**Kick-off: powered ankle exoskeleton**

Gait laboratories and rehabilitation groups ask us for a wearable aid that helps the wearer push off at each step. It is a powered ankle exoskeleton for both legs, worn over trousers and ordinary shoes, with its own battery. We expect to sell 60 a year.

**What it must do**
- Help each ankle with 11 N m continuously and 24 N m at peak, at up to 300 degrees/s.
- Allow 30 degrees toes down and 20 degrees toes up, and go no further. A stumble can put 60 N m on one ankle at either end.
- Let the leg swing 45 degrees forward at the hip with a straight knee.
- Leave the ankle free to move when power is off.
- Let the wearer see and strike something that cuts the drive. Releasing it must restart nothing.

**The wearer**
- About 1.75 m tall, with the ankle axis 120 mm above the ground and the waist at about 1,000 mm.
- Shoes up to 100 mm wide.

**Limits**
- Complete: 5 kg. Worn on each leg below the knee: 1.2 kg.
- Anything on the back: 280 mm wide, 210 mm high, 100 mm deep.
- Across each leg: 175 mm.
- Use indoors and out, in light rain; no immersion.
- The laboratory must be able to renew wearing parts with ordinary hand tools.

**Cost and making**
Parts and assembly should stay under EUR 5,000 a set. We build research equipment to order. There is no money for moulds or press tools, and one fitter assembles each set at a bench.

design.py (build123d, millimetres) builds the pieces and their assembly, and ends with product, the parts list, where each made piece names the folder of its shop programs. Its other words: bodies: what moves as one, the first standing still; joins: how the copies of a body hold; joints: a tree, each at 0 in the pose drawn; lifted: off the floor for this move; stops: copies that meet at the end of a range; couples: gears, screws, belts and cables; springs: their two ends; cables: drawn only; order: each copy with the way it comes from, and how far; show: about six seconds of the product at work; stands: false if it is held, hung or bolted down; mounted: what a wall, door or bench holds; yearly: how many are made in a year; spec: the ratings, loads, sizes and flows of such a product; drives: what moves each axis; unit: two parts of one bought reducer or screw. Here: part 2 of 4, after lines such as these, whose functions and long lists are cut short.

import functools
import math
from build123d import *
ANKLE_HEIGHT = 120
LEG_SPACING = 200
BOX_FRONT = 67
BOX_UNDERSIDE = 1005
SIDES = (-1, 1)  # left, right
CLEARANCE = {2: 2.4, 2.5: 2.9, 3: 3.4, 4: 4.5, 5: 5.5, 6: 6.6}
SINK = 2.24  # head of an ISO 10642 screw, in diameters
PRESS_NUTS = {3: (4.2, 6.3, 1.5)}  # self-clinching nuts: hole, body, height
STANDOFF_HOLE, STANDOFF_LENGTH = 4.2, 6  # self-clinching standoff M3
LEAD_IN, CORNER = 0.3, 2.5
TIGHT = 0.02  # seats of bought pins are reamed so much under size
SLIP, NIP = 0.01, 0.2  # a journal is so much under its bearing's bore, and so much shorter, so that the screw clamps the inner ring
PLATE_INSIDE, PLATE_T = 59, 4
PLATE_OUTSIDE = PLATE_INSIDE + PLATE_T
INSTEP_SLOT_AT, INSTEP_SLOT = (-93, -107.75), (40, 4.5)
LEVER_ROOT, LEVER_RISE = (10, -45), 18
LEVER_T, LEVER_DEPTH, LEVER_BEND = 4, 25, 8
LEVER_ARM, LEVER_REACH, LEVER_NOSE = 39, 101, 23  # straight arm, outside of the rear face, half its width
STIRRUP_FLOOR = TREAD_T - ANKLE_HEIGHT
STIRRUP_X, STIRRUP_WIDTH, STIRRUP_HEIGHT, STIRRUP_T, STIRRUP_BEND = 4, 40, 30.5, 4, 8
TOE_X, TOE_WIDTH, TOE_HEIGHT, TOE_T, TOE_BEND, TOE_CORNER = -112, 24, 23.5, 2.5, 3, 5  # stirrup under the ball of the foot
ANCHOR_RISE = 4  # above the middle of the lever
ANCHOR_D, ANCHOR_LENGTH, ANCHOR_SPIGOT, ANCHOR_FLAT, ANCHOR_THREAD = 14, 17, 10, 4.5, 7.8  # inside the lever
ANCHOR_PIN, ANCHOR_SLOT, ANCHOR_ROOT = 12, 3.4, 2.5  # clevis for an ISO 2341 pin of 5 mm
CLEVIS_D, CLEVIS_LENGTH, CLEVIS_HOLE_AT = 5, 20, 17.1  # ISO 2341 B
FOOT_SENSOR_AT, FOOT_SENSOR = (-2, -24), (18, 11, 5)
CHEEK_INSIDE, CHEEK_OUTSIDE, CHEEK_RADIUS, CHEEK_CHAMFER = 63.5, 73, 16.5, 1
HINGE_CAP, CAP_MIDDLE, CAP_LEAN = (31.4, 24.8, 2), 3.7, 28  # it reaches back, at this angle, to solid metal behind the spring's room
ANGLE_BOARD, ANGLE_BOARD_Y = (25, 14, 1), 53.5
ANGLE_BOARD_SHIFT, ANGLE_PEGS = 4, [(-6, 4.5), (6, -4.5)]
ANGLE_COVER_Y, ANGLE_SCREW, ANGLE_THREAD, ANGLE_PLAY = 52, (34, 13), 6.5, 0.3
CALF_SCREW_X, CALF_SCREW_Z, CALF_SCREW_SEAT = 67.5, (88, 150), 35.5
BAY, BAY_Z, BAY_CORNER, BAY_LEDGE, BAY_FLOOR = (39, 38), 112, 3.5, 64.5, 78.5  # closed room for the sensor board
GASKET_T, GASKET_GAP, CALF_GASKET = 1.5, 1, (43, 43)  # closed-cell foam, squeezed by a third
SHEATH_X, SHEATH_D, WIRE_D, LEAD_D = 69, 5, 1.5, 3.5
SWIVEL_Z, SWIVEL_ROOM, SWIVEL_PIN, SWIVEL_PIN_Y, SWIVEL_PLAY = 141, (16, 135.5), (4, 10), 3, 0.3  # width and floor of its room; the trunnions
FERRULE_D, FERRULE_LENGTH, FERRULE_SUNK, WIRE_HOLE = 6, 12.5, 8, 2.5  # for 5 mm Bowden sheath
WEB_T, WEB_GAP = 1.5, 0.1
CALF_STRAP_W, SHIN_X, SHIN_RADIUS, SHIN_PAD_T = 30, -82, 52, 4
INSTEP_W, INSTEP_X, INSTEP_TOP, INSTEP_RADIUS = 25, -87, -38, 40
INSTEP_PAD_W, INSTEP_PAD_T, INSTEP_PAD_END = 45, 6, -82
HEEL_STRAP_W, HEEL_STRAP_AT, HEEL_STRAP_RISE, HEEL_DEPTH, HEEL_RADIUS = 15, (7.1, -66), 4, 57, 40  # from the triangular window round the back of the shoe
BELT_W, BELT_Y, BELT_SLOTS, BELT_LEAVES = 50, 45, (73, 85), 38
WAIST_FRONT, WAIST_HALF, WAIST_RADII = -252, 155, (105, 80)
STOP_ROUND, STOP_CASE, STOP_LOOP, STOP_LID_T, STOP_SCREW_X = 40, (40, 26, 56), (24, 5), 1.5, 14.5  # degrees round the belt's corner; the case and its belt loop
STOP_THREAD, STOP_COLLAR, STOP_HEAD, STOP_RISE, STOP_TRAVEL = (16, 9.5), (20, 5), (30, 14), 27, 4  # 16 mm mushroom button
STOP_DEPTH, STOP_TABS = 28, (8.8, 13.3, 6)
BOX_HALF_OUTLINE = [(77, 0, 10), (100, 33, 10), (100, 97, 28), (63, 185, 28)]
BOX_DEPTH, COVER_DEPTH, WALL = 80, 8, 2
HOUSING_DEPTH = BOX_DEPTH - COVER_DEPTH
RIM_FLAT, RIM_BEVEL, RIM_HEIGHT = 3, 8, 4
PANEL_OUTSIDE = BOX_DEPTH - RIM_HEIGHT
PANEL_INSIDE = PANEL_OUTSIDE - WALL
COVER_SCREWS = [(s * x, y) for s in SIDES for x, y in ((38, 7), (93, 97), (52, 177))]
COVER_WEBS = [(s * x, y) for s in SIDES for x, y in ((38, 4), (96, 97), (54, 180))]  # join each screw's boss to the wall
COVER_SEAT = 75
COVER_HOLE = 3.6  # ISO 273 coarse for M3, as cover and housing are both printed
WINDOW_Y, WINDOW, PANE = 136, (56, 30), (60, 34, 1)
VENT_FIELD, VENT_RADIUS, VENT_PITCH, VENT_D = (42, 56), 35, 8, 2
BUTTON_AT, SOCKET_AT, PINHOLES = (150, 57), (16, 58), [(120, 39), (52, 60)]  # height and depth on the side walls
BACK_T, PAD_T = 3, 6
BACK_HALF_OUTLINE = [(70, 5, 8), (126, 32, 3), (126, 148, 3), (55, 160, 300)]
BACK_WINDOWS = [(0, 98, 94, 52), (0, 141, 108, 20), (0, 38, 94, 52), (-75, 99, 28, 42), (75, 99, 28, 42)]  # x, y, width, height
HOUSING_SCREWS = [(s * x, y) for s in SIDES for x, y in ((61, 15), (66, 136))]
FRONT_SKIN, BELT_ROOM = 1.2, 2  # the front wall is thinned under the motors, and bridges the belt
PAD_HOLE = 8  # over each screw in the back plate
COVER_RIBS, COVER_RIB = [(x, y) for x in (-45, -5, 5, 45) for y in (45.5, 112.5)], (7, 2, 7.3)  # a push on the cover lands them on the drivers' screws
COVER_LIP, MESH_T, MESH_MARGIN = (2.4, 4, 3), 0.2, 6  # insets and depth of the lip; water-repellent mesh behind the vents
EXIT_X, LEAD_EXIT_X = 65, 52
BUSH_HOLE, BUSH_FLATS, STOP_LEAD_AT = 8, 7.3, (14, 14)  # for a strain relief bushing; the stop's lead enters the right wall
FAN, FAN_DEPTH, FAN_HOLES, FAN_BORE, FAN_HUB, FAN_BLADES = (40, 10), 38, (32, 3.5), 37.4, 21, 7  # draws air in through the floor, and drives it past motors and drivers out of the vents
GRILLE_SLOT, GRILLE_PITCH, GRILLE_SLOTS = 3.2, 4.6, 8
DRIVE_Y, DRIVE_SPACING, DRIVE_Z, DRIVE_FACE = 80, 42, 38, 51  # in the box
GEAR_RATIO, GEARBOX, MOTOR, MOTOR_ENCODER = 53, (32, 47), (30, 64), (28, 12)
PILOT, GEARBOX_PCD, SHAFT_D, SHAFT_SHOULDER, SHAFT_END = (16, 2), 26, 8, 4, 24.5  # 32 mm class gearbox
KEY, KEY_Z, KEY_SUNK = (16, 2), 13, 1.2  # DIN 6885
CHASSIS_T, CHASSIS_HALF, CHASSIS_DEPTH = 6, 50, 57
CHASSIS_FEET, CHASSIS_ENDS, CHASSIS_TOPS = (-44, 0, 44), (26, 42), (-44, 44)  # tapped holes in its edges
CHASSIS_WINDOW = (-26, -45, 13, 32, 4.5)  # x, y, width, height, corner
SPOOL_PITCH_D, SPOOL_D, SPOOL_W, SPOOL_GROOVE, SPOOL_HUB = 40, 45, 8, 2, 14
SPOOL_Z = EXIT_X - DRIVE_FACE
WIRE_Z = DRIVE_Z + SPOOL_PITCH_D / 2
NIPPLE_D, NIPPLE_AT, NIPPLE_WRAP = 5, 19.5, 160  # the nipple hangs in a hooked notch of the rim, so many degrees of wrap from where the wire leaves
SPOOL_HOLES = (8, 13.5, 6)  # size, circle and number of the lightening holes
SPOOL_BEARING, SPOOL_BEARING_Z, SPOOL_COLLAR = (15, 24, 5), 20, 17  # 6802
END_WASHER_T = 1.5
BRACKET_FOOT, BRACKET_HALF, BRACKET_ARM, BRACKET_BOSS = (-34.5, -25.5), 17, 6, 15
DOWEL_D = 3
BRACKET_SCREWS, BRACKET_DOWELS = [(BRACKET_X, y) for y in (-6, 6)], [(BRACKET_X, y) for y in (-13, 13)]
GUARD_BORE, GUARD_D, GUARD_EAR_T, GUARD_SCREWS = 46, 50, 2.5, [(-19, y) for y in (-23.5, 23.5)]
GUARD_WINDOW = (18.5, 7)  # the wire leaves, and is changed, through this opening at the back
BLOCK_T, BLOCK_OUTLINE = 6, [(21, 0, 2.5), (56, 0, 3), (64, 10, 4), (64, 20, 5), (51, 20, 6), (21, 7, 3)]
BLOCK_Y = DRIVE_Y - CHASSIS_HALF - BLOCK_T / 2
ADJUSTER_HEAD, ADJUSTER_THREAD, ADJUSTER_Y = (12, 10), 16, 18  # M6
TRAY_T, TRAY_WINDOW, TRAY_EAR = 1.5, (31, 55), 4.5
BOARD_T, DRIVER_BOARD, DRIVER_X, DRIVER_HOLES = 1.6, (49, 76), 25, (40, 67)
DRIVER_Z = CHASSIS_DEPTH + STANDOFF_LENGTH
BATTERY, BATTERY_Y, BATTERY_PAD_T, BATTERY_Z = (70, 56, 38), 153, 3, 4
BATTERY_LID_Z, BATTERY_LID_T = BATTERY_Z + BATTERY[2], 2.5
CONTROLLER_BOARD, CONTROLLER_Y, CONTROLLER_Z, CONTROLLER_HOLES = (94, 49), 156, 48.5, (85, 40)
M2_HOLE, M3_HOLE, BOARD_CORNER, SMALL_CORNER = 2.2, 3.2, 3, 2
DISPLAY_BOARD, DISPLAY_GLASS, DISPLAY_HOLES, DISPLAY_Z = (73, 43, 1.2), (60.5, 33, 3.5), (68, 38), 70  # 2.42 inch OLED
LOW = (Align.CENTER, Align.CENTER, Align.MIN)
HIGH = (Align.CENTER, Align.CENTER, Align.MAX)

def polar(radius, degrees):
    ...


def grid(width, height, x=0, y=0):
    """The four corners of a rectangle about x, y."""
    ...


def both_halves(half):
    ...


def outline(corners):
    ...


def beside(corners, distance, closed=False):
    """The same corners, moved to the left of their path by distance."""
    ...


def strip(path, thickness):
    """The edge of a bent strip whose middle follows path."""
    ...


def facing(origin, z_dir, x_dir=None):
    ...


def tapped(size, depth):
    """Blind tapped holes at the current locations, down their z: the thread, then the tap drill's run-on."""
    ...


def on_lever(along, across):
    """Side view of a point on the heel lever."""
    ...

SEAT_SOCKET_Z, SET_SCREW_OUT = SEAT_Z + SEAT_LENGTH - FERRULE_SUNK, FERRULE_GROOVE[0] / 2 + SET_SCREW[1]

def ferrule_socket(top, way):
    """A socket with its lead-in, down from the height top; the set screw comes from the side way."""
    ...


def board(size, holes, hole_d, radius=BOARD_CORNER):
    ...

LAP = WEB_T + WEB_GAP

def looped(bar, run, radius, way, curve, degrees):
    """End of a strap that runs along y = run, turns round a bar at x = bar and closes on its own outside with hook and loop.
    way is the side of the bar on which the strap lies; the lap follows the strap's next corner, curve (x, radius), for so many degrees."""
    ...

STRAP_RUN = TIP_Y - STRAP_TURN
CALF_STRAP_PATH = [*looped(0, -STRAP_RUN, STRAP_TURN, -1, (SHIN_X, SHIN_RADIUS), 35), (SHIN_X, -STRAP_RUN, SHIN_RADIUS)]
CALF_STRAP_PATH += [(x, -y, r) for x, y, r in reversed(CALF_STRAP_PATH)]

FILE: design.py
SHIN_PAD_PATH = beside([(-22, -STRAP_RUN, 0), (SHIN_X, -STRAP_RUN, SHIN_RADIUS), (SHIN_X, STRAP_RUN, SHIN_RADIUS), (-22, STRAP_RUN, 0)], -(WEB_T + SHIN_PAD_T) / 2)
INSTEP_LAP, INSTEP_OUT = PLATE_INSIDE - WEB_T / 2, PLATE_OUTSIDE + WEB_T / 2
INSTEP_RUN = INSTEP_LAP - LAP
INSTEP_TURN = (INSTEP_OUT - INSTEP_RUN) / 2
INSTEP_LOW = INSTEP_SLOT_AT[1] - 1
INSTEP_PATH = both_halves([(INSTEP_RADIUS + 3 - INSTEP_RUN, INSTEP_TOP + LAP, 0), (-INSTEP_LAP, INSTEP_TOP + LAP, INSTEP_RADIUS + LAP), (-INSTEP_LAP, -85, 3),
                           (-INSTEP_OUT, -91, 3), (-INSTEP_OUT, INSTEP_LOW, INSTEP_TURN), (-INSTEP_RUN, INSTEP_LOW, INSTEP_TURN), (-INSTEP_RUN, INSTEP_TOP, INSTEP_RADIUS)])
INSTEP_PAD_PATH = beside(both_halves([(-INSTEP_RUN, INSTEP_PAD_END, 0), (-INSTEP_RUN, INSTEP_TOP, INSTEP_RADIUS)]), -(WEB_T + INSTEP_PAD_T) / 2)
HEEL_TURN, HEEL_SLANT = (INSTEP_OUT - INSTEP_LAP) / 2, 25  # the strap cuts each corner of the heel by so much
HEEL_RUN = [(-INSTEP_LAP, HEEL_DEPTH - HEEL_SLANT, 10), (HEEL_SLANT - INSTEP_LAP, HEEL_DEPTH, HEEL_RADIUS)]
HEEL_LAP = [(-2, HEEL_DEPTH + LAP, 0), (HEEL_RUN[1][0] - LAP * (math.sqrt(2) - 1), HEEL_DEPTH + LAP, HEEL_RADIUS + LAP), (-INSTEP_OUT, HEEL_RUN[0][1] - 2 * HEEL_TURN + LAP * math.sqrt(2), 3)]
HEEL_STRAP_PATH = both_halves([*HEEL_LAP, (-INSTEP_OUT, -HEEL_TURN, HEEL_TURN), (-INSTEP_LAP, -HEEL_TURN, HEEL_TURN), *HEEL_RUN])
BUCKLE_BARS, BUCKLE_SHIFT, BUCKLE_TURN = (-47.2, 23.2), 12, 4.1
BELT_BEHIND, BELT_BEFORE, BELT_BEND = WEB_T / 2, -BACK_T - PAD_T - WEB_T / 2, 2.25
BELT_SIDE = [(WAIST_HALF, WAIST_FRONT, WAIST_RADII[1]), (WAIST_HALF, BELT_BEFORE - (WAIST_HALF - BELT_SLOTS[1]) * math.tan(math.radians(BELT_LEAVES)), WAIST_RADII[0]),
             (BELT_SLOTS[1], BELT_BEFORE, BELT_BEND), (BELT_SLOTS[1], BELT_BEHIND, BELT_BEND), (BELT_SLOTS[0], BELT_BEHIND, BELT_BEND), (BELT_SLOTS[0], BELT_BEFORE, BELT_BEND)]
BELT_PATH = both_halves([*looped(BUCKLE_BARS[1] + BUCKLE_SHIFT, WAIST_FRONT, BUCKLE_TURN, 1, (WAIST_HALF, WAIST_RADII[1]), 20), *BELT_SIDE])


def band(path, thickness, width):
    with BuildPart() as strap:
        with BuildSketch():
            add(strip(path, thickness))
        extrude(amount=width / 2, both=True)
    return strap.part


def make_calf_strap():
    return band(CALF_STRAP_PATH, WEB_T, CALF_STRAP_W)


def make_shin_pad():
    return band(SHIN_PAD_PATH, SHIN_PAD_T, CALF_STRAP_W)


def make_instep_strap():
    return band(INSTEP_PATH, WEB_T, INSTEP_W)


def make_instep_pad():
    return band(INSTEP_PAD_PATH, INSTEP_PAD_T, INSTEP_PAD_W)


def make_heel_strap():
    """Takes the shin's forward push off the frame into the shoe, and sets the hinge on the ankle's axis."""
    return band(HEEL_STRAP_PATH, WEB_T, HEEL_STRAP_W)


def make_waist_belt():
    return band(BELT_PATH, WEB_T, BELT_W)


# ======== Emergency stop; z runs up the button from its panel, y outward from the belt

STOP_REACH = WAIST_RADII[1] + WEB_T / 2 + STOP_CASE[1] / 2
STOP_SCREWS, STOP_CORNER = [(s * STOP_SCREW_X, 0) for s in SIDES], 4


def bushing_hole():
    """Two flats keep a strain relief bushing from turning."""
    with BuildSketch() as hole:
        Circle(BUSH_HOLE / 2)
        Rectangle(2 * BUSH_HOLE, BUSH_FLATS, mode=Mode.INTERSECT)
    return hole.face()


def make_stop_case():
    width, depth, height = STOP_CASE
    with BuildPart() as case:
        with BuildSketch():
            RectangleRounded(width, depth, STOP_CORNER)
            with Locations((0, -depth / 2)):
                RectangleRounded(STOP_LOOP[0], 2 * STOP_LOOP[1], 2)
        extrude(amount=-height)
        chamfer(case.faces().sort_by(Axis.Z)[-1].edges(), 0.8)
        with BuildSketch(Plane.XY.offset(-WALL)):
            RectangleRounded(width - 2 * WALL, depth - 2 * WALL, STOP_CORNER - WALL)
        extrude(amount=-height, mode=Mode.SUBTRACT)
        with Locations(*[(x, y, -height) for x, y in STOP_SCREWS]):
            Cylinder(4, 7, align=LOW)
            Cylinder(2, 6, align=LOW, mode=Mode.SUBTRACT)  # inserts M3
        with BuildSketch(Plane.XY.offset(-height / 2)):  # the belt runs through the loop
            with Locations((0, -STOP_REACH)):
                Circle(WAIST_RADII[1] + WEB_T / 2)
                Circle(WAIST_RADII[1] - WEB_T / 2 - 0.3, mode=Mode.SUBTRACT)
        extrude(amount=BELT_W / 2 + 0.3, both=True, mode=Mode.SUBTRACT)
        Hole(STOP_THREAD[0] / 2 + 0.1)
    return case.part


def make_stop_lid():
    with BuildPart() as lid:
        with BuildSketch():
            RectangleRounded(*STOP_CASE[:2], STOP_CORNER)
            add(bushing_hole(), mode=Mode.SUBTRACT)
            with Locations(*STOP_SCREWS):
                Circle(CLEARANCE[3] / 2, mode=Mode.SUBTRACT)
        extrude(amount=-STOP_LID_T)
        with GridLocations(0, STOP_CASE[1] - 3 * WALL - 0.6, 1, 2):  # lips that locate it
            Box(STOP_CASE[0] - 2 * STOP_CORNER, WALL, WALL, align=LOW)
    return lid.part


# ======== Drive box

BOX_OUTLINE = both_halves(BOX_HALF_OUTLINE)
BACK_OUTLINE = both_halves(BACK_HALF_OUTLINE)
CHASSIS_X = DRIVE_FACE + CHASSIS_T / 2
CHASSIS_SCREWS = [(s * CHASSIS_X, DRIVE_Y + y) for s in SIDES for y in CHASSIS_FEET]
TRAY_SCREWS = [(s * CHASSIS_X, y) for s in SIDES for y in CHASSIS_TOPS]
GROMMET_WALL = 1.5
BELT_WEAVES, BELT_WEAVE = [(s * sum(BELT_SLOTS) / 2, BELT_Y) for s in SIDES], BELT_SLOTS[1] - BELT_SLOTS[0]
CONTROLLER_POSTS, FAN_SCREWS = grid(*CONTROLLER_HOLES, y=CONTROLLER_Y), grid(FAN_HOLES[0], FAN_HOLES[0])


def box_outline(inset=0):
    return outline(beside(BOX_OUTLINE, inset, True))


def on_wall(side, height, depth):
    """A place on the outside of a side wall, facing out."""
    (x0, y0, _), (x1, y1, _) = next((a, b) for a, b in zip(BOX_HALF_OUTLINE, BOX_HALF_OUTLINE[1:]) if a[1] <= height < b[1])
    return facing((side * (x0 + (x1 - x0) * (height - y0) / (y1 - y0)), height, depth), (side * (y1 - y0), x0 - x1, 0), (0, 0, 1))


def on_floor(x, depth=WIRE_Z):
    return facing((x, 0, depth), (0, -1, 0), (1, 0, 0))


BUSHINGS = [*[on_floor(s * LEAD_EXIT_X) for s in SIDES], on_wall(1, *STOP_LEAD_AT)]


def make_back_plate():
    with BuildPart() as plate:
        with BuildSketch():
            add(outline(BACK_OUTLINE))
            with Locations(*[(s * x, BELT_Y) for s in SIDES for x in BELT_SLOTS]):
                SlotOverall(BELT_W + 4, 4, rotation=90, mode=Mode.SUBTRACT)
            for x, y, width, height in BACK_WINDOWS:
                with Locations((x, y)):
                    RectangleRounded(width, height, 6, mode=Mode.SUBTRACT)
        extrude(amount=-BACK_T)
        with Locations(*[facing((x, y, -BACK_T), (0, 0, -1)) for x, y in CHASSIS_SCREWS + HOUSING_SCREWS]):
            CounterSinkHole(CLEARANCE[3] / 2, SINK * 1.5, BACK_T + 1, 90)
    return plate.part


def make_back_pad():
    with BuildPart() as pad:
        with BuildSketch():
            add(outline(BACK_OUTLINE))
            with Locations(*BELT_WEAVES):
                RectangleRounded(BELT_WEAVE + PAD_T, BELT_W + 2, 1, mode=Mode.SUBTRACT)
            with Locations(*CHASSIS_SCREWS, *HOUSING_SCREWS):
                Circle(PAD_HOLE / 2, mode=Mode.SUBTRACT)
        extrude(amount=-PAD_T)
    return pad.part


def make_housing():
    width, height, _ = BATTERY
    with BuildPart() as housing:
        with BuildSketch():
            add(box_outline())
        extrude(amount=HOUSING_DEPTH)
        with BuildSketch(Plane.XY.offset(WALL)):
            add(box_outline(WALL))
        extrude(amount=HOUSING_DEPTH, mode=Mode.SUBTRACT)
        with BuildSketch(Plane.XY.offset(FRONT_SKIN)):
            with Locations((0, 64)):
                RectangleRounded(2 * CHASSIS_X, 112, 3)
        extrude(amount=WALL, mode=Mode.SUBTRACT)
        with BuildSketch():  # the cheeks stand on the back plate through these slots
            with Locations((-CHASSIS_X, DRIVE_Y), (CHASSIS_X, DRIVE_Y)):
                RectangleRounded(CHASSIS_T + 1.6, 2 * CHASSIS_HALF + 1.6, 0.8)
        extrude(amount=WALL, mode=Mode.SUBTRACT)
        with Locations(*BELT_WEAVES):
            Box(BELT_WEAVE + 3 + 2 * FRONT_SKIN, BELT_W + 1 + 2 * FRONT_SKIN, BELT_ROOM + FRONT_SKIN, align=LOW)
            Box(BELT_WEAVE + 3, BELT_W + 1, BELT_ROOM, align=LOW, mode=Mode.SUBTRACT)
        with BuildSketch():  # battery cradle
            with Locations((0, BATTERY_Y)):
                Rectangle(width + 4, height + 5)
                Rectangle(width + 1, height + 1, mode=Mode.SUBTRACT)
        extrude(amount=22)
        with BuildSketch():
            with Locations(*CONTROLLER_POSTS):
                Circle(4.2)
            with Locations(*[(math.copysign(width / 2 + 3, x), y) for x, y in CONTROLLER_POSTS]):
                Rectangle(5, 3)
        extrude(amount=BATTERY_LID_Z)
        with Locations(*HOUSING_SCREWS):
            Cylinder(4.5, 9, align=LOW)
        with BuildSketch(Plane.XY.offset(HOUSING_DEPTH)):  # bosses for the cover, joined to the wall
            with Locations(*COVER_SCREWS):
                Circle(4.2)
            with Locations(*COVER_WEBS):
                Circle(4.2)
            add(box_outline(WALL / 2), mode=Mode.INTERSECT)
        extrude(amount=-10)
        with BuildSketch(Plane.XY.offset(HOUSING_DEPTH)):  # the gasket lies on the rim, and the bosses set its squeeze
            add(box_outline(-1))
            add(box_outline(COVER_LIP[0]), mode=Mode.SUBTRACT)
        extrude(amount=-GASKET_GAP, mode=Mode.SUBTRACT)
        with Locations(*[(x, y, HOUSING_DEPTH) for x, y in COVER_SCREWS], *[(x, y, BATTERY_LID_Z) for x, y in CONTROLLER_POSTS], *[facing((x, y, 0), (0, 0, -1)) for x, y in HOUSING_SCREWS]):
            Cylinder(2, 7.5, align=HIGH, mode=Mode.SUBTRACT)  # inserts M3
        for diameter, places in ((12.2, [on_wall(s, *BUTTON_AT) for s in SIDES]), (8.2, [on_wall(-1, *SOCKET_AT)]), (10.2, [on_wall(1, *SOCKET_AT)]),
                                 (2.5, [on_wall(s, *p) for s in SIDES for p in PINHOLES]), (8, [on_floor(s * EXIT_X) for s in SIDES])):
            with Locations(*places):
                Hole(diameter / 2, WALL + 1)
        with BuildSketch(*[Plane(place) for place in BUSHINGS]):
            add(bushing_hole())
        extrude(amount=-WALL, mode=Mode.SUBTRACT)
        with Locations(BUSHINGS[-1] * Pos(0, 0, -GROMMET_WALL)):
            Cylinder(6.5, 1, align=HIGH, mode=Mode.SUBTRACT)
        with BuildSketch(Plane(on_floor(0, FAN_DEPTH))):  # the fan's grille
            with GridLocations(GRILLE_PITCH, 0, GRILLE_SLOTS, 1):
                Rectangle(GRILLE_SLOT, FAN_BORE)
            Circle(FAN_BORE / 2, mode=Mode.INTERSECT)
            Rectangle(FAN_BORE, WALL, mode=Mode.SUBTRACT)
            with Locations(*FAN_SCREWS):
                Circle(CLEARANCE[3] / 2)
        extrude(amount=-WALL, mode=Mode.SUBTRACT)
        with BuildSketch(Plane.XZ.offset(-GROMMET_WALL)):  # the floor is thinned for grommets and bushings
            with Locations(*[(s * (EXIT_X + LEAD_EXIT_X) / 2, WIRE_Z) for s in SIDES]):
                SlotOverall(EXIT_X - LEAD_EXIT_X + 13, 13)
        extrude(amount=-1, mode=Mode.SUBTRACT)
    return housing.part


def vents():
    rows = range(-5, 6)
    spots = [((i + j % 2 / 2) * VENT_PITCH, j * VENT_PITCH * math.sqrt(3) / 2) for i in rows for j in rows]
    return [(s * (VENT_FIELD[0] + x), VENT_FIELD[1] + y) for s in SIDES for x, y in spots if math.hypot(x, y) <= VENT_RADIUS + 2]


def make_cover():
    with BuildPart() as cover:
        with BuildSketch(Plane.XY.offset(HOUSING_DEPTH)):
            add(box_outline())
        extrude(amount=COVER_DEPTH)
        chamfer(cover.faces().sort_by(Axis.Z)[-1].edges(), 0.8)
        with BuildSketch(Plane.XY.offset(BOX_DEPTH)):  # the panel lies sunk behind a bevelled rim
            add(box_outline(RIM_FLAT))
        with BuildSketch(Plane.XY.offset(PANEL_OUTSIDE)):
            add(outline([(x, y, max(r, 3)) for x, y, r in beside(BOX_OUTLINE, RIM_FLAT + RIM_BEVEL, True)]))
        loft(ruled=True, mode=Mode.SUBTRACT)
        with BuildSketch(Plane.XY.offset(HOUSING_DEPTH)):
            add(box_outline(COVER_LIP[1]))
            with Locations(*COVER_SCREWS):
                Circle(6, mode=Mode.SUBTRACT)
        extrude(amount=PANEL_INSIDE - HOUSING_DEPTH, mode=Mode.SUBTRACT)
        with BuildSketch(Plane.XY.offset(HOUSING_DEPTH)):  # lip that locates it in the housing
            add(box_outline(COVER_LIP[0]))
            add(box_outline(COVER_LIP[1]), mode=Mode.SUBTRACT)
            with Locations(*COVER_SCREWS):
                Circle(10, mode=Mode.SUBTRACT)
        extrude(amount=-COVER_LIP[2])
        with Locations(*[(x, y, PANEL_INSIDE) for x, y in COVER_RIBS]):
            Box(*COVER_RIB, align=HIGH)
        with Locations(*[(x, y, PANEL_INSIDE) for x, y in grid(*DISPLAY_HOLES, y=WINDOW_Y)]):
            Cylinder(3, PANEL_INSIDE - DISPLAY_Z, align=HIGH)
        with Locations(*[(x, y, DISPLAY_Z) for x, y in grid(*DISPLAY_HOLES, y=WINDOW_Y)]):
            Cylinder(1.5, 4.2, align=LOW, mode=Mode.SUBTRACT)  # inserts M2
        with BuildSketch(Plane.XY.offset(PANEL_INSIDE)):
            with Locations((0, WINDOW_Y)):
                RectangleRounded(*WINDOW, 1.5)
            with Locations(*vents()):
                Circle(VENT_D / 2)
        extrude(amount=WALL, mode=Mode.SUBTRACT)
        with Locations((0, WINDOW_Y, PANEL_INSIDE)):
            Box(PANE[0] + 0.6, PANE[1] + 0.6, PANE[2], align=LOW, mode=Mode.SUBTRACT)
        with Locations(*[(x, y, BOX_DEPTH) for x, y in COVER_SCREWS]):
            CounterBoreHole(COVER_HOLE / 2, 3.2, BOX_DEPTH - COVER_SEAT)
    return cover.part


def make_cover_gasket():
    with BuildPart() as gasket:
        with BuildSketch():
            add(box_outline())
            add(box_outline(COVER_LIP[0] - 0.1), mode=Mode.SUBTRACT)
        extrude(amount=-GASKET_T)
    return gasket.part


def make_vent_mesh():
    """Lets the air out, and keeps rain off the drivers."""
    across = 2 * (VENT_RADIUS + MESH_MARGIN)
    with BuildPart() as mesh:
        with BuildSketch():
            with Locations((0, VENT_FIELD[1])):
                SlotCenterToCenter(2 * VENT_FIELD[0], across)
            with Locations(*COVER_RIBS):
                Rectangle(COVER_RIB[0] + 0.6, COVER_RIB[1] + 0.6, mode=Mode.SUBTRACT)
        extrude(amount=-MESH_T)
    return mesh.part


def make_window():
    with BuildPart() as pane:
        with BuildSketch():
            RectangleRounded(*PANE[:2], 1.5)
        extrude(amount=PANE[2])
    return pane.part


CHASSIS_MIDDLE = -DRIVE_SPACING / 2
GEARBOX_SCREWS = [polar(GEARBOX_PCD / 2, 45 + 90 * k) for k in range(4)]
CHASSIS_OUTLINE = [(x, y, 2) for x, y in ((-DRIVE_Z, CHASSIS_MIDDLE - CHASSIS_HALF), (CHASSIS_DEPTH - DRIVE_Z, CHASSIS_MIDDLE - CHASSIS_HALF), (CHASSIS_DEPTH - DRIVE_Z, CHASSIS_MIDDLE + CHASSIS_HALF), (-DRIVE_Z, CHASSIS_MIDDLE + CHASSIS_HALF))]
# tapped holes in the edges of a cheek: place, and the way into the metal
CHASSIS_EDGE_HOLES = [*[((-DRIVE_Z, CHASSIS_MIDDLE + y), (1, 0)) for y in CHASSIS_FEET], *[((CHASSIS_DEPTH - DRIVE_Z, CHASSIS_MIDDLE + y), (-1, 0)) for y in CHASSIS_TOPS],
                      *[((x - DRIVE_Z, CHASSIS_MIDDLE + s * CHASSIS_HALF), (0, -s)) for x in CHASSIS_ENDS for s in SIDES]]
EDGE_THREAD = 8  # depth
TAIL_HOLE = MOTOR[0] + 1


def make_chassis_cheek():
    """Carries one gearbox and lets the other motor's tail through; turned over, it serves the other side."""
    with BuildPart() as cheek:
        with BuildSketch():
            add(outline(CHASSIS_OUTLINE))
            with Locations((0, -DRIVE_SPACING)):
                Circle(TAIL_HOLE / 2, mode=Mode.SUBTRACT)
            with Locations(CHASSIS_WINDOW[:2]):
                RectangleRounded(*CHASSIS_WINDOW[2:], mode=Mode.SUBTRACT)
        extrude(amount=CHASSIS_T)
        Hole(PILOT[0] / 2)
        with Locations(*[(x, y, CHASSIS_T) for x, y in GEARBOX_SCREWS]):
            CounterSinkHole(CLEARANCE[3] / 2, SINK * 1.5, None, 90)
        with Locations(*BRACKET_SCREWS, *GUARD_SCREWS):
            Hole(1.5)  # M3
        with Locations(*BRACKET_DOWELS):
            Hole((DOWEL_D - TIGHT) / 2)
        with Locations(*[facing((*at, CHASSIS_T / 2), (-way[0], -way[1], 0)) for at, way in CHASSIS_EDGE_HOLES]):
            tapped(3, EDGE_THREAD)
    return cheek.part


SPOOL_FACES = (SPOOL_Z - SPOOL_W / 2, SPOOL_Z + SPOOL_W / 2)
SPOOL_END = SPOOL_BEARING_Z + SPOOL_BEARING[2]
SPOOL_TIP, SPOOL_JOURNAL = SPOOL_END - NIP, SPOOL_BEARING[0] - SLIP
SPOOL_ROOT = (SPOOL_PITCH_D - WIRE_D) / 2
KEYWAY_TO, NIPPLE_SEAT = SHAFT_D / 2 + 1, NIPPLE_D + 0.2
NIPPLES = [polar(NIPPLE_AT, -s * NIPPLE_WRAP) for s in SIDES]  # one notch for the left drive, one for the right


def nipple_notch(x, y):
    """Opens away from the wire's pull, which draws the nipple in."""
    with BuildSketch() as notch:
        SlotCenterPoint((x - NIPPLE_D, y), (x, y), NIPPLE_SEAT)
    return notch.face()

def make_spool():
    with BuildPart() as spool:
        with BuildSketch(Plane.XZ):
            Polygon((SHAFT_D / 2, SHAFT_SHOULDER), (SPOOL_HUB / 2, SHAFT_SHOULDER), (SPOOL_HUB / 2, SPOOL_FACES[0]), (SPOOL_D / 2, SPOOL_FACES[0]),
                    (SPOOL_D / 2, SPOOL_Z - SPOOL_GROOVE / 2), (SPOOL_ROOT, SPOOL_Z - SPOOL_GROOVE / 2), (SPOOL_ROOT, SPOOL_Z + SPOOL_GROOVE / 2), (SPOOL_D / 2, SPOOL_Z + SPOOL_GROOVE / 2),
                    (SPOOL_D / 2, SPOOL_FACES[1]), (SPOOL_COLLAR / 2, SPOOL_FACES[1]), (SPOOL_COLLAR / 2, SPOOL_BEARING_Z), (SPOOL_JOURNAL / 2, SPOOL_BEARING_Z),
                    (SPOOL_JOURNAL / 2, SPOOL_TIP), (SHAFT_D / 2, SPOOL_TIP), align=None)
        revolve(axis=Axis.Z)
        ends = spool.edges().filter_by(GeomType.CIRCLE).group_by(Axis.Z)
        chamfer([*ends[0], *ends[-1]], LEAD_IN)
        with Locations((KEYWAY_TO / 2, 0, SPOOL_Z)):
            Box(KEYWAY_TO, KEY[1], 2 * SPOOL_END, mode=Mode.SUBTRACT)
        with BuildSketch(Plane.XY.offset(SPOOL_Z - NIPPLE_D / 2)):
            add([nipple_notch(*at) for at in NIPPLES])
        extrude(amount=SPOOL_W, mode=Mode.SUBTRACT)
        with PolarLocations(*SPOOL_HOLES[1:]):
            Hole(SPOOL_HOLES[0] / 2)
    return spool.part


def make_end_washer():
    with BuildPart() as washer:
        Cylinder(SPOOL_COLLAR / 2, END_WASHER_T, align=LOW)
        Hole(CLEARANCE[3] / 2)
    return washer.part


BRACKET_UNDER, BRACKET_SEAT = SPOOL_END - BRACKET_ARM, SPOOL_BEARING[1] + SLIP  # H7, right through: the gearbox locates the shaft, and this bearing floats
BRACKET_OUTLINE = [(BRACKET_FOOT[0], -BRACKET_HALF, 3), (BRACKET_FOOT[1] + 3, -BRACKET_HALF, 20), (-8, -BRACKET_BOSS, 20), (BRACKET_BOSS, -BRACKET_BOSS, BRACKET_BOSS)]
BRACKET_OUTLINE += [(x, -y, r) for x, y, r in reversed(BRACKET_OUTLINE)]


def make_bearing_bracket():
    """Reaches over the spool and carries its outer bearing."""
    with BuildPart() as bracket:
        with BuildSketch(Plane.XY.offset(CHASSIS_T)):
            add(outline(BRACKET_OUTLINE))
        extrude(amount=SPOOL_END - CHASSIS_T)
        with Locations((BRACKET_FOOT[1], 0, BRACKET_UNDER)):
            Box(60, 60, 20, align=(Align.MIN, Align.CENTER, Align.MAX), mode=Mode.SUBTRACT)
        with Locations((0, 0, SPOOL_END)):
            Hole(BRACKET_SEAT / 2)
            Cone(BRACKET_SEAT / 2, BRACKET_SEAT / 2 + LEAD_IN, LEAD_IN, align=HIGH, mode=Mode.SUBTRACT)
        with Locations(*BRACKET_SCREWS):
            Hole(CLEARANCE[3] / 2)
        with Locations(*BRACKET_DOWELS):
            Hole(DOWEL_D / 2)
    return bracket.part


def make_spool_guard():
    """Keeps the nipple in its notch and slack wire in the groove."""
    with BuildPart() as guard:
        with BuildSketch(Plane.XY.offset(CHASSIS_T)):
            Circle(GUARD_D / 2)
            Circle(GUARD_BORE / 2, mode=Mode.SUBTRACT)
        extrude(amount=BRACKET_UNDER - CHASSIS_T - 0.5)
        with BuildSketch(Plane.XY.offset(CHASSIS_T)):
            for x, y in GUARD_SCREWS:
                SlotCenterPoint((0.87 * x, 0.87 * y), (x, y), 8)
            Circle(GUARD_BORE / 2, mode=Mode.SUBTRACT)
            with Locations(*GUARD_SCREWS):
                Circle(CLEARANCE[3] / 2, mode=Mode.SUBTRACT)
        extrude(amount=GUARD_EAR_T)
        with Locations((GUARD_WINDOW[0], 0, SPOOL_Z - GUARD_WINDOW[1] / 2)):
            Box(GUARD_D, GUARD_D, GUARD_D, align=(Align.MIN, Align.CENTER, Align.MIN), mode=Mode.SUBTRACT)
    return guard.part


BLOCK_SCREWS = [(x, CHASSIS_T / 2) for x in CHASSIS_ENDS]
BLOCK_THREAD = (WIRE_Z, SPOOL_Z)


def make_sheath_block():
    with BuildPart() as block:
        with BuildSketch():
            add(outline(BLOCK_OUTLINE))
        extrude(amount=BLOCK_T / 2, both=True)
        with Locations(*BLOCK_SCREWS):
            Hole(CLEARANCE[3] / 2)
        with Locations(BLOCK_THREAD):
            Hole(3)  # M6
    return block.part


ADJUSTER_RELIEF, ADJUSTER_CHAMFERS = (4.6, 2), (0.7, 0.5)


def make_adjuster():
    """Sets the slack of the wire; M6, with a knurled head that takes the ferrule."""
    with BuildPart() as adjuster:
        Cylinder(ADJUSTER_HEAD[0] / 2, ADJUSTER_HEAD[1], align=LOW)
        Cylinder(ADJUSTER_RELIEF[0] / 2, ADJUSTER_RELIEF[1], align=HIGH)
        with Locations((0, 0, -ADJUSTER_RELIEF[1])):
            Cylinder(3, ADJUSTER_THREAD - ADJUSTER_RELIEF[1], align=HIGH)
        chamfer(adjuster.edges().sort_by(Axis.Z)[0], ADJUSTER_CHAMFERS[0])
        chamfer(adjuster.edges().sort_by(Axis.Z)[-1], ADJUSTER_CHAMFERS[1])
        ferrule_socket(ADJUSTER_HEAD[1], 1)
    return adjuster.part


DRIVER_POSTS = [p for s in SIDES for p in grid(*DRIVER_HOLES, x=s * DRIVER_X)]
TRAY_EDGE = CHASSIS_TOPS[1] + TRAY_EAR
TRAY_HALF_OUTLINE = [(38, -42, 3), (44, -TRAY_EDGE, 3), (CHASSIS_X + TRAY_EAR, -TRAY_EDGE, 3), (CHASSIS_X + TRAY_EAR, -40, 2), (CHASSIS_X + 2, -37.5, 2)]
TRAY_HALF_OUTLINE += [(x, -y, r) for x, y, r in reversed(TRAY_HALF_OUTLINE)]


def make_board_tray():
    """Ties the two cheeks together and carries the motor drivers; its waists clear the spool guards and the battery."""
    with BuildPart() as tray:
        with BuildSketch():
            add(outline(both_halves(TRAY_HALF_OUTLINE)))
            with Locations((-DRIVER_X, 0), (DRIVER_X, 0)):
                RectangleRounded(*TRAY_WINDOW, 5, mode=Mode.SUBTRACT)
            with Locations(*TRAY_SCREWS):
                Circle(CLEARANCE[3] / 2, mode=Mode.SUBTRACT)
            with Locations(*DRIVER_POSTS):
                Circle(STANDOFF_HOLE / 2, mode=Mode.SUBTRACT)
        extrude(amount=TRAY_T)
    return tray.part


def make_driver_board():
    return board((*DRIVER_BOARD, BOARD_T), grid(*DRIVER_HOLES), M3_HOLE)


def make_controller_board():
    return board((*CONTROLLER_BOARD, BOARD_T), grid(*CONTROLLER_HOLES), M3_HOLE)


def make_battery_lid():
    """Presses the battery onto its pad and carries the controller; the same four screws hold both."""
    with BuildPart() as lid:
        with BuildSketch(Plane.XY.offset(BATTERY_LID_Z)):
            with Locations((0, CONTROLLER_Y)):
                RectangleRounded(*CONTROLLER_BOARD, 4)
                with GridLocations(32, 0, 2, 1):
                    RectangleRounded(25, 30, 4, mode=Mode.SUBTRACT)
        extrude(amount=BATTERY_LID_T)
        with Locations(*[(x, y, BATTERY_LID_Z) for x, y in CONTROLLER_POSTS]):
            Cylinder(4, CONTROLLER_Z - BATTERY_LID_Z, align=LOW)
        with Locations(*CONTROLLER_POSTS):
            Hole(CLEARANCE[3] / 2)
    return lid.part


def make_battery_pad():
    with BuildPart() as pad:
        with BuildSketch():
            RectangleRounded(BATTERY[0] - 4, BATTERY[1] - 4, 4)
        extrude(amount=BATTERY_PAD_T)
    return pad.part


# ======== Bought parts

CAP_HEADS = {2: (3.8, 2, 1.5), 3: (5.5, 3, 2.5), 4: (7, 4, 3)}  # ISO 4762: diameter, height, key
BUTTON_HEADS = {3: (5.7, 1.65, 2), 4: (7.6, 2.2, 2.5), 5: (9.5, 2.75, 3), 6: (10.5, 3.3, 4)}  # ISO 7380
SUNK_KEYS = {2.5: 1.5, 3: 2, 4: 2.5}  # ISO 10642


def socket_screw(head, size, length, key):
    """head: its profile (r, z) from the shank outward and up."""
    top = head[-1][1]
    with BuildPart() as screw:
        with BuildSketch(Plane.XZ):
            Polygon((0, -length), (0.4 * size, -length), (size / 2, 0.1 * size - length), *head, (0, top), align=None)
        revolve(axis=Axis.Z)
        with BuildSketch(Plane.XY.offset(top)):
            RegularPolygon(key / 2, 6, major_radius=False)
        extrude(amount=-0.5 * key, mode=Mode.SUBTRACT)
    return screw.part


@functools.cache
def make_cap_screw(size, length):
    d, k, key = CAP_HEADS[size]
    return socket_screw([(size / 2, 0), (d / 2, 0), (d / 2, 0.9 * k), (0.45 * d, k)], size, length, key)


@functools.cache
def make_button_screw(size, length):
    d, k, key = BUTTON_HEADS[size]
    return socket_screw([(size / 2, 0), (d / 2, 0), (d / 2, 0.15 * k), (0.44 * d, 0.45 * k), (0.35 * d, 0.75 * k), (0.22 * d, k)], size, length, key)


@functools.cache
def make_sunk_screw(size, length):
    return socket_screw([(size / 2, (1 - SINK) * size / 2), (SINK * size / 2, 0)], size, length, SUNK_KEYS[size])


@functools.cache
def make_ring(bore, outside, height, align=LOW):
    with BuildPart() as ring:
        Cylinder(outside / 2, height, align=align)
        Hole(bore / 2)
    return ring.part


@functools.cache
def make_insert(size, length):
    return make_ring(size, size + 1, length, HIGH)


@functools.cache
def make_dowel(diameter, length):
    with BuildPart() as dowel:
        Cylinder(diameter / 2, length, align=LOW)
        chamfer(dowel.edges().filter_by(GeomType.CIRCLE), diameter / 10)
    return dowel.part


def make_set_screw(size, length):
    return socket_screw([(size / 2, 0)], size, length, size / 2)


@functools.cache
def make_press_nut(size):
    hole, body, height = PRESS_NUTS[size]
    with BuildPart() as nut:
        Cylinder(body / 2, height, align=LOW)
        Cylinder(hole / 2, 0.9, align=HIGH)
        Hole(size / 2)
    return nut.part


@functools.cache
def make_nut(size, flats, height):
    with BuildPart() as nut:
        with BuildSketch():
            RegularPolygon(flats / 2, 6, major_radius=False)
            Circle(size / 2, mode=Mode.SUBTRACT)
        extrude(amount=height)
    return nut.part


def make_inner_ring(bore, outside, width):
    return make_ring(bore, bore + 0.32 * (outside - bore), width)


def make_outer_ring(bore, outside, width):
    return make_ring(bore + 0.35 * (outside - bore), outside, width)


def make_clevis_pin():
    with BuildPart() as pin:
        Cylinder(CLEVIS_D / 2, CLEVIS_LENGTH, align=HIGH)
        Cylinder(4, 1.6, align=LOW)
        ends = pin.edges().filter_by(GeomType.CIRCLE).sort_by(Axis.Z)
        chamfer([ends[0], ends[-1]], 0.8)
        with Locations(facing((0, 0, -CLEVIS_HOLE_AT), (0, 1, 0))):
            Hole(0.6)
    return pin.part


def make_split_pin():
    with BuildPart() as pin:
        Cylinder(0.5, CLEVIS_D + 1.4)
        with Locations(facing((0, 0, CLEVIS_D / 2 + 1.2), (0, 1, 0))):
            Torus(0.8, 0.4)
        with Locations((0, 0, -CLEVIS_D / 2 - 0.35)):
            Box(5, 0.9, 0.6)
    return pin.part


def make_foot_sensor():
    with BuildPart() as sensor:
        with BuildSketch():
            RectangleRounded(*FOOT_SENSOR[:2], 2)
        extrude(amount=FOOT_SENSOR[2])
    return sensor.part


SUN_D, SUN_END = 9, -35


def make_gearbox():
    with BuildPart() as case:
        Cylinder(GEARBOX[0] / 2, GEARBOX[1], align=HIGH)
        chamfer(case.edges().filter_by(GeomType.CIRCLE), 0.4)
        Cylinder(PILOT[0] / 2 - 0.02, PILOT[1], align=LOW)
        with Locations((0, 0, -12)):  # ring gear
            Cylinder(13, GEARBOX[1] - 15, align=HIGH, mode=Mode.SUBTRACT)
        Hole(5.55)
        with Locations(*GEARBOX_SCREWS):
            Hole(1.5, 6)
    return case.part


def make_gearbox_shaft():
    with BuildPart() as shaft:
        Cylinder(SHAFT_D / 2 - 0.01, SHAFT_END, align=LOW)
        chamfer(shaft.edges().sort_by(Axis.Z)[-1], 0.4)
        with Locations((0, 0, SHAFT_SHOULDER)):
            Cylinder(5.5, 17, align=HIGH)
        with Locations((0, 0, -12.2)):  # planet carriers
            Cylinder(12.5, 30, align=HIGH)
        with Locations((0, 0, SUN_END + 0.1)):
            Cylinder(SUN_D / 2 + 0.1, 10, align=HIGH, mode=Mode.SUBTRACT)
        with BuildSketch(Plane.YZ.offset(SHAFT_D / 2 - KEY_SUNK)):
            with Locations((0, KEY_Z)):
                SlotOverall(*KEY, rotation=90)
        extrude(amount=KEY[1], mode=Mode.SUBTRACT)
        with Locations((0, 0, SHAFT_END)):
            Hole(1.5, 8)
    return shaft.part


MOTOR_TAIL = -GEARBOX[1] - MOTOR[1]
ENCODER_TAIL = MOTOR_TAIL - MOTOR_ENCODER[1]


def make_motor_stator():
    with BuildPart() as stator:
        with Locations((0, 0, -GEARBOX[1])):
            Cylinder(MOTOR[0] / 2, MOTOR[1], align=HIGH)
            Hole(2.55)
        with Locations((0, 0, -GEARBOX[1] - 7)):
            Cylinder(7.5, MOTOR[1] - 14, align=HIGH, mode=Mode.SUBTRACT)
    return stator.part


def make_motor_rotor():
    with BuildPart() as rotor:
        with Locations((0, 0, SUN_END)):
            Cylinder(2.5, SUN_END - MOTOR_TAIL + 6, align=HIGH)
            Cylinder(SUN_D / 2, 8, align=HIGH)  # sun pinion
        with Locations((0, 0, -GEARBOX[1] - 7.2)):
            Cylinder(7, MOTOR[1] - 14.4, align=HIGH)
    return rotor.part


def make_motor_encoder():
    with BuildPart() as encoder:
        with Locations((0, 0, MOTOR_TAIL)):
            Cylinder(MOTOR_ENCODER[0] / 2, MOTOR_ENCODER[1], align=HIGH)
            fillet(encoder.edges().sort_by(Axis.Z)[0], 1)
            Hole(3, 7)
    return encoder.part


def make_key():
    with BuildPart() as key:
        with BuildSketch():
            SlotOverall(*KEY)
        extrude(amount=KEY[1])
    return key.part


def make_battery():
    with BuildPart() as pack:
        with BuildSketch(Plane.YZ):
            RectangleRounded(BATTERY[1], BATTERY[2], 9)
        extrude(amount=BATTERY[0] / 2, both=True)
    return pack.part


def make_display():
    with BuildPart() as display:
        with BuildSketch():
            RectangleRounded(*DISPLAY_BOARD[:2], 1.5)
            with Locations(*grid(*DISPLAY_HOLES)):
                Circle(1.15, mode=Mode.SUBTRACT)
        extrude(amount=-DISPLAY_BOARD[2])
        Box(*DISPLAY_GLASS, align=LOW)
    return display.part


def make_button_body():
    with BuildPart() as body:
        Cylinder(7, 1.5, align=LOW)
        chamfer(body.edges().sort_by(Axis.Z)[-1], 0.8)
        Cylinder(6, 12, align=HIGH)
        Cylinder(5, 18, align=HIGH)
        with Locations((-2.5, 0, -18), (2.5, 0, -18)):
            Box(0.5, 2.2, 5, align=HIGH)
        with Locations((0, 0, 1.5)):
            Hole(4.6, 4.1)
    return body.part


def make_button_cap():
    with BuildPart() as cap:
        with Locations((0, 0, -1)):
            Cylinder(4.5, 2.8, align=LOW)
        fillet(cap.edges().sort_by(Axis.Z)[-1], 0.25)
    return cap.part


def make_button_nut():
    with BuildPart() as nut:
        with BuildSketch(Plane.XY.offset(-WALL)):
            RegularPolygon(7, 6, major_radius=False)
            Circle(6.04, mode=Mode.SUBTRACT)
        extrude(amount=-3)
    return nut.part


def make_stop_body():
    with BuildPart() as body:
        Cylinder(STOP_COLLAR[0] / 2, STOP_COLLAR[1], align=LOW)
        fillet(body.edges().sort_by(Axis.Z)[-1], 1.2)
        Cylinder(STOP_THREAD[0] / 2, STOP_THREAD[1], align=HIGH)
        with Locations((0, 0, STOP_COLLAR[1])):
            Hole(6.7, STOP_TRAVEL + 1)
    return body.part


def make_stop_button():
    with BuildPart() as head:
        with Locations((0, 0, STOP_RISE)):
            Cylinder(STOP_HEAD[0] / 2, STOP_HEAD[1], align=HIGH)
            fillet(head.edges().sort_by(Axis.Z)[-1], STOP_HEAD[1] / 2)
            fillet(head.edges().sort_by(Axis.Z)[0], 1.5)
            Cylinder(6.55, STOP_RISE - STOP_COLLAR[1] + 0.8, align=HIGH)
    return head.part


def make_stop_nut():
    with BuildPart() as nut:
        with BuildSketch(Plane.XY.offset(-WALL)):
            Circle(STOP_COLLAR[0] / 2)
            Circle(STOP_THREAD[0] / 2, mode=Mode.SUBTRACT)
            with PolarLocations(STOP_COLLAR[0] / 2, 12):
                Circle(1, mode=Mode.SUBTRACT)
        extrude(amount=-4)
    return nut.part


def make_stop_contacts():
    with BuildPart() as contacts:
        with BuildSketch(Plane.XY.offset(-STOP_THREAD[1])):
            RectangleRounded(STOP_COLLAR[0], STOP_COLLAR[0], 2)
        extrude(amount=-6)
        with Locations((0, 0, -STOP_DEPTH)):
            with GridLocations(STOP_TABS[0], 0, 2, 1):
                Box(STOP_TABS[0] - 0.3, 17.8, STOP_DEPTH - STOP_THREAD[1] - 6, align=LOW)
            with GridLocations(*STOP_TABS[:2], 2, 2):
                Box(2.8, 0.5, STOP_TABS[2], align=HIGH)
    return contacts.part


def make_fan_frame():
    """The air leaves at z = 0."""
    with BuildPart() as frame:
        with BuildSketch():
            RectangleRounded(FAN[0], FAN[0], 3.4)
            Circle(FAN_BORE / 2, mode=Mode.SUBTRACT)
            with Locations(*FAN_SCREWS):
                Circle(FAN_HOLES[1] / 2, mode=Mode.SUBTRACT)
        extrude(amount=FAN[1])
        with BuildSketch():
            Circle(FAN_HUB / 2)
            with PolarLocations(14.5, 3):
                Rectangle(10, 3.8)
        extrude(amount=2)
    return frame.part


def make_fan_rotor():
    with BuildPart() as rotor:
        with Locations((0, 0, 6)):
            Cylinder(FAN_HUB / 2, 7)
            with PolarLocations(13.7, FAN_BLADES):
                Box(8, 8.5, 0.8, rotation=(40, 0, 0))
    return rotor.part


def make_charge_socket():
    with BuildPart() as jack:
        Cylinder(5, 2, align=LOW)
        Cylinder(4, 8, align=HIGH)
        Cylinder(3.25, 13, align=HIGH)
        with Locations((0, 0, 2)):
            Hole(2.85, 10)
        with Locations((0, 0, -8)):
            Cylinder(1, 8.5, align=LOW)
    return jack.part


def make_service_socket():
    with BuildPart() as socket:
        Cylinder(6.5, 3, align=LOW)
        chamfer(socket.edges().sort_by(Axis.Z)[-1], 0.4)
        Cylinder(5, 12, align=HIGH)
        with BuildSketch(Plane.XY.offset(3)):
            Circle(4)
            Circle(2.7, mode=Mode.SUBTRACT)
            with PolarLocations(1.75, 4, 45):
                Circle(0.5)
        extrude(amount=-7, mode=Mode.SUBTRACT)
    return socket.part


def make_grommet(hole, bore, outside, flange):
    with BuildPart() as grommet:
        with Locations((0, 0, flange / 2), (0, 0, -GROMMET_WALL - flange / 2)):
            Cylinder(outside / 2, flange)
        fillet(grommet.edges().filter_by(GeomType.CIRCLE), 0.3 * flange)
        Cylinder(hole / 2, GROMMET_WALL, align=HIGH)
        Hole(bore / 2)
    return grommet.part


def make_lead_bushing():
    """Snaps into its wall and grips the lead; its two halves are drawn as one."""
    with BuildPart() as bushing:
        Cylinder(BUSH_HOLE / 2 - 0.1, GROMMET_WALL + 0.1, align=HIGH)
        with Locations((0, 0, -GROMMET_WALL - 0.1)):
            Cone(BUSH_HOLE / 2 - 0.9, BUSH_HOLE / 2 + 0.5, 5.6, align=HIGH)
        Box(2 * BUSH_HOLE, BUSH_FLATS - 0.2, 20, mode=Mode.INTERSECT)
        with BuildSketch():
            Circle(5.5)
            Rectangle(12, BUSH_FLATS + 2.4, mode=Mode.INTERSECT)
        extrude(amount=4.8)
        fillet(bushing.faces().sort_by(Axis.Z)[-1].edges(), 0.8)
        Hole(LEAD_D / 2)
    return bushing.part


BUCKLE_W, BUCKLE_H, BUCKLE_SOCKET, BUCKLE_PLUG, BUCKLE_BAR, BUCKLE_SLOT = 57, 10, 51, 27, 5, 4.6  # for 50 mm webbing


def make_buckle_socket():
    with BuildPart() as socket:
        with BuildSketch():
            with Locations((-BUCKLE_SOCKET / 2, 0)):
                RectangleRounded(BUCKLE_SOCKET, BUCKLE_W, 2.5)
            with Locations((-22, -35), (-22, 35)):  # bays where fingers reach the prongs
                Ellipse(12, 15, mode=Mode.SUBTRACT)
        extrude(amount=BUCKLE_H / 2, both=True)
        with BuildSketch(Plane.XZ):
            Polygon((0, -5), (0, 5), (-27, 5), (-BUCKLE_SOCKET, 2.2), (-BUCKLE_SOCKET, -2.2), (-27, -5), align=None)
        extrude(amount=BUCKLE_W, both=True, mode=Mode.INTERSECT)
        with Locations((-17, 0)):
            Box(34, 48, 6.4, mode=Mode.SUBTRACT)
        with Locations((-21.5, 0)):
            Box(25, BUCKLE_W + 1, 6.4, mode=Mode.SUBTRACT)
        with Locations((BUCKLE_BAR + BUCKLE_SLOT / 2 - BUCKLE_SOCKET, 0)):
            Box(BUCKLE_SLOT, BELT_W + 1, BUCKLE_H, mode=Mode.SUBTRACT)
    return socket.part


def make_buckle_plug():
    with BuildPart() as plug:
        with BuildSketch():
            Polygon((1, 18.6), (1, 23.8), (-9.2, 23.8), (-9.2, 28.5), (-22, 26.5), (-33, 14), (-33, 10), (-22, 18.6), align=None)
            mirror(about=Plane.XZ)
            with Locations((-14, 0)):
                Rectangle(30, 7)
        extrude(amount=3, both=True)
        with BuildSketch(Plane.XZ):
            Polygon((0.1, -5), (5, -5), (BUCKLE_PLUG, -2), (BUCKLE_PLUG, 2), (5, 5), (0.1, 5), align=None)
        extrude(amount=BUCKLE_W / 2, both=True)
        with Locations(*[(BUCKLE_PLUG - BUCKLE_BAR - BUCKLE_SLOT / 2 - k * (BUCKLE_BAR + BUCKLE_SLOT), 0) for k in (0, 1)]):
            Box(BUCKLE_SLOT, BELT_W + 1, BUCKLE_H, mode=Mode.SUBTRACT)
    return plug.part


# ======== Places; copies are numbered left first

DOWN = Rot(180, 0, 0)
BOX = Pos(BOX_FRONT, 0, BOX_UNDERSIDE) * Plane.YZ.location
BELT = BOX * facing((0, BELT_Y, 0), (0, -1, 0), (1, 0, 0))
BUCKLE = BELT * facing((BUCKLE_SHIFT, WAIST_FRONT - BUCKLE_TURN, 0), (0, -1, 0), (1, 0, 0))
DRIVES = [BOX * facing((s * DRIVE_FACE, DRIVE_Y - s * DRIVE_SPACING / 2, DRIVE_Z), (s, 0, 0), (0, 0, 1)) for s in SIDES]
BLOCKS = [BOX * facing((s * DRIVE_FACE, BLOCK_Y, 0), (0, s, 0), (0, 0, 1)) for s in SIDES]
ADJUSTERS = [BOX * facing((s * EXIT_X, ADJUSTER_Y, WIRE_Z), (0, -1, 0), (0, 0, 1)) for s in SIDES]
TRAY = BOX * Pos(0, DRIVE_Y, CHASSIS_DEPTH)
DRIVERS = [BOX * Pos(-s * DRIVER_X, DRIVE_Y, DRIVER_Z) * Rot(0, 0, 90 + 90 * s) for s in SIDES]  # each beside its motor's tail
CONTROLLER = BOX * Pos(0, CONTROLLER_Y, CONTROLLER_Z)
BUTTONS = [BOX * on_wall(s, *BUTTON_AT) for s in SIDES]
SOCKETS = [BOX * on_wall(s, *SOCKET_AT) for s in SIDES]
FAN_SEAT = BOX * on_floor(0, FAN_DEPTH)
FAN_OUTLET = FAN_SEAT * Pos(0, 0, -WALL - FAN[1])
STOP = BELT * Pos(WAIST_HALF - WAIST_RADII[1], WAIST_FRONT + WAIST_RADII[1]) * Rot(0, 0, STOP_ROUND) * Pos(0, -STOP_REACH, -STOP_CASE[2] / 2) * DOWN
STOP_LID = STOP * Pos(0, 0, -STOP_CASE[2])
LEGS = [Pos(0, s * LEG_SPACING / 2, ANKLE_HEIGHT) for s in SIDES]
SIDE_VIEW, REAR_VIEW = Plane.XZ.location, Plane.YZ.location
LEVER = Pos(LEVER_ROOT[0], 0, LEVER_ROOT[1]) * Rot(0, -LEVER_RISE, 0)
ANCHOR = LEVER * facing((LEVER_REACH - LEVER_T, 0, ANCHOR_RISE), (-1, 0, 0), (0, 0, 1))
CLEVIS = LEVER * facing((LEVER_REACH - LEVER_T - ANCHOR_PIN, -ANCHOR_D / 2, ANCHOR_RISE), (0, -1, 0), (0, 0, 1))
EYE_AT = on_lever(LEVER_REACH - LEVER_T - ANCHOR_PIN, ANCHOR_RISE)
WIRE_LEAN = math.degrees(math.atan2(EYE_AT[0] - SHEATH_X, SWIVEL_Z - EYE_AT[1]))
EYE = SIDE_VIEW * Pos(*EYE_AT) * Rot(0, 0, WIRE_LEAN)
SWIVEL = Pos(SHEATH_X, 0, SWIVEL_Z) * Rot(0, -WIRE_LEAN, 0)
HEEL_STIRRUP, TOE_STIRRUP = Pos(STIRRUP_X, 0, STIRRUP_FLOOR), Pos(TOE_X, 0, STIRRUP_FLOOR)
INSTEP = Pos(INSTEP_X, 0, 0) * REAR_VIEW
HEEL_STRAP = Pos(HEEL_STRAP_AT[0], 0, HEEL_STRAP_AT[1]) * Rot(0, -HEEL_STRAP_RISE, 0) * Rot(0, 0, -90)
ANGLE_COVER = facing((0, ANGLE_COVER_Y, 0), (0, 1, 0), (1, 0, 0))
ANGLE = Pos(ANGLE_BOARD_SHIFT, ANGLE_BOARD_Y - ANGLE_COVER_Y, 0) * ANGLE_COVER
STRUT_SCREWS = [(CALF_SCREW_X, z) for z in CALF_SCREW_Z]
HINGE_CAPS = [facing((0, s * CHEEK_OUTSIDE, 0), (0, s, 0), (1, 0, 0)) * Rot(0, 0, -s * CAP_LEAN) for s in SIDES]
FERRULES = [*[a * Pos(0, 0, ADJUSTER_HEAD[1] - FERRULE_SUNK) for a in ADJUSTERS], *[leg * SWIVEL * Pos(0, 0, SEAT_SOCKET_Z) for leg in LEGS]]
SENSOR = facing((BAY_LEDGE, 0, BAY_Z), (-1, 0, 0), (0, -1, 0))


def on_legs(*places):
    return [leg * place for leg in LEGS for place in places]


def each_side(y, points=((0, 0),), way=1):
    """On both sides of both legs, y from the leg's middle, facing out (or in)."""
    return on_legs(*[facing((x, s * y, z), (0, s * way, 0), (1, 0, 0)) for s in SIDES for x, z in points])


def on_drives(z, points=((0, 0),)):
    return [drive * Pos(x, y, z) for drive in DRIVES for x, y in points]


def in_box(z, points, turn=Location()):
    return [BOX * Pos(x, y, z) * turn for x, y in points]


def copies(piece, places):
    return [place * piece for place in places]


if __name__ == "__main__":
    assembly = Compound(children=[
        BOX * make_back_plate(),  # Back plate-1
        BOX * Pos(0, 0, -BACK_T) * make_back_pad(),  # Back pad-1
        BELT * make_waist_belt(),  # Waist belt-1
        BUCKLE * make_buckle_socket(),  # Buckle socket-1
        BUCKLE * make_buckle_plug(),  # Buckle plug-1
        BOX * make_housing(),  # Housing-1
        *copies(make_insert(3, 5), in_box(0, HOUSING_SCREWS, DOWN) + in_box(BATTERY_LID_Z, CONTROLLER_POSTS) + in_box(HOUSING_DEPTH, COVER_SCREWS)),  # Housing insert
        *copies(make_sunk_screw(3, 8), in_box(-BACK_T, HOUSING_SCREWS, DOWN)),  # Housing screw
        BOX * make_cover(),  # Cover-1
        BOX * Pos(0, 0, HOUSING_DEPTH) * make_cover_gasket(),  # Cover gasket-1
        BOX * Pos(0, 0, PANEL_INSIDE) * make_vent_mesh(),  # Vent mesh-1
        *copies(make_button_screw(3, 8), in_box(COVER_SEAT, COVER_SCREWS)),  # Cover screw
        BOX * Pos(0, WINDOW_Y, PANEL_INSIDE) * make_window(),  # Window-1
        BOX * Pos(0, WINDOW_Y, DISPLAY_Z) * make_display(),  # Display-1
        *copies(make_insert(2, 3), in_box(DISPLAY_Z, grid(*DISPLAY_HOLES, y=WINDOW_Y), DOWN)),  # Display insert
        *copies(make_cap_screw(2, 4), in_box(DISPLAY_Z - DISPLAY_BOARD[2], grid(*DISPLAY_HOLES, y=WINDOW_Y), DOWN)),  # Display screw
        *copies(make_button_body(), BUTTONS),  # Button body
        BUTTONS[0] * make_button_cap(),  # Power button-1
        BUTTONS[1] * make_button_cap(),  # Start button-1
        *copies(make_button_nut(), BUTTONS),  # Button nut
        SOCKETS[0] * make_charge_socket(),  # Charge socket-1
        SOCKETS[0] * Pos(0, 0, -WALL - 4) * make_nut(8, 13, 4),  # Charge socket nut-1
        SOCKETS[1] * make_service_socket(),  # Service socket-1
        SOCKETS[1] * Pos(0, 0, -WALL - 2.5) * make_nut(10, 12, 2.5),  # Service socket nut-1
        *copies(make_grommet(8, SHEATH_D, 12, 1.8), [BOX * on_floor(s * EXIT_X) for s in SIDES]),  # Sheath grommet
        *copies(make_lead_bushing(), [*[BOX * place for place in BUSHINGS], STOP_LID * Pos(0, 0, -STOP_LID_T) * DOWN]),  # Lead bushing
        FAN_OUTLET * make_fan_frame(),  # Fan frame-1
        FAN_OUTLET * make_fan_rotor(),  # Fan rotor-1
        *copies(make_button_screw(3, 16), [FAN_SEAT * Pos(*p) for p in FAN_SCREWS]),  # Fan screw
        *copies(make_nut(3, 5.5, 2.4), [FAN_OUTLET * Pos(*p) * DOWN for p in FAN_SCREWS]),  # Fan nut
        STOP * make_stop_case(),  # Stop case-1
        STOP * make_stop_body(),  # Stop body-1
        STOP * make_stop_button(),  # Stop button-1
        STOP * make_stop_nut(),  # Stop nut-1
        STOP * make_stop_contacts(),  # Stop contacts-1
        STOP_LID * make_stop_lid(),  # Stop lid-1
        *copies(make_insert(3, 5), [STOP_LID * Pos(*p) * DOWN for p in STOP_SCREWS]),  # Stop insert
        *copies(make_button_screw(3, 6), [STOP_LID * Pos(*p, -STOP_LID_T) * DOWN for p in STOP_SCREWS]),  # Stop screw
        *copies(make_chassis_cheek(), DRIVES),  # Chassis cheek
        *copies(make_sunk_screw(3, 10), in_box(-BACK_T, CHASSIS_SCREWS, DOWN)),  # Chassis screw
        *copies(make_gearbox(), DRIVES),  # Gearbox
        *copies(make_gearbox_shaft(), DRIVES),  # Gearbox shaft
        *copies(make_motor_stator(), DRIVES),  # Motor stator
        *copies(make_motor_rotor(), DRIVES),  # Motor rotor
        *copies(make_motor_encoder(), DRIVES),  # Motor encoder
        *copies(make_sunk_screw(3, 10), on_drives(CHASSIS_T, GEARBOX_SCREWS)),  # Gearbox screw
        *copies(make_key(), [d * facing((SHAFT_D / 2 - KEY_SUNK, 0, KEY_Z), (1, 0, 0), (0, 0, 1)) for d in DRIVES]),  # Key
        *copies(make_spool(), DRIVES),  # Spool
        *copies(make_dowel(NIPPLE_D, NIPPLE_D), [drive * Pos(*p, SPOOL_Z - NIPPLE_D / 2) for drive, p in zip(DRIVES, NIPPLES)]),  # Wire nipple
        *copies(make_spool_guard(), DRIVES),  # Spool guard
        *copies(make_button_screw(3, 8), on_drives(CHASSIS_T + GUARD_EAR_T, GUARD_SCREWS)),  # Guard screw
        *copies(make_dowel(DOWEL_D, 2 * CHASSIS_T), on_drives(0, BRACKET_DOWELS)),  # Bracket dowel
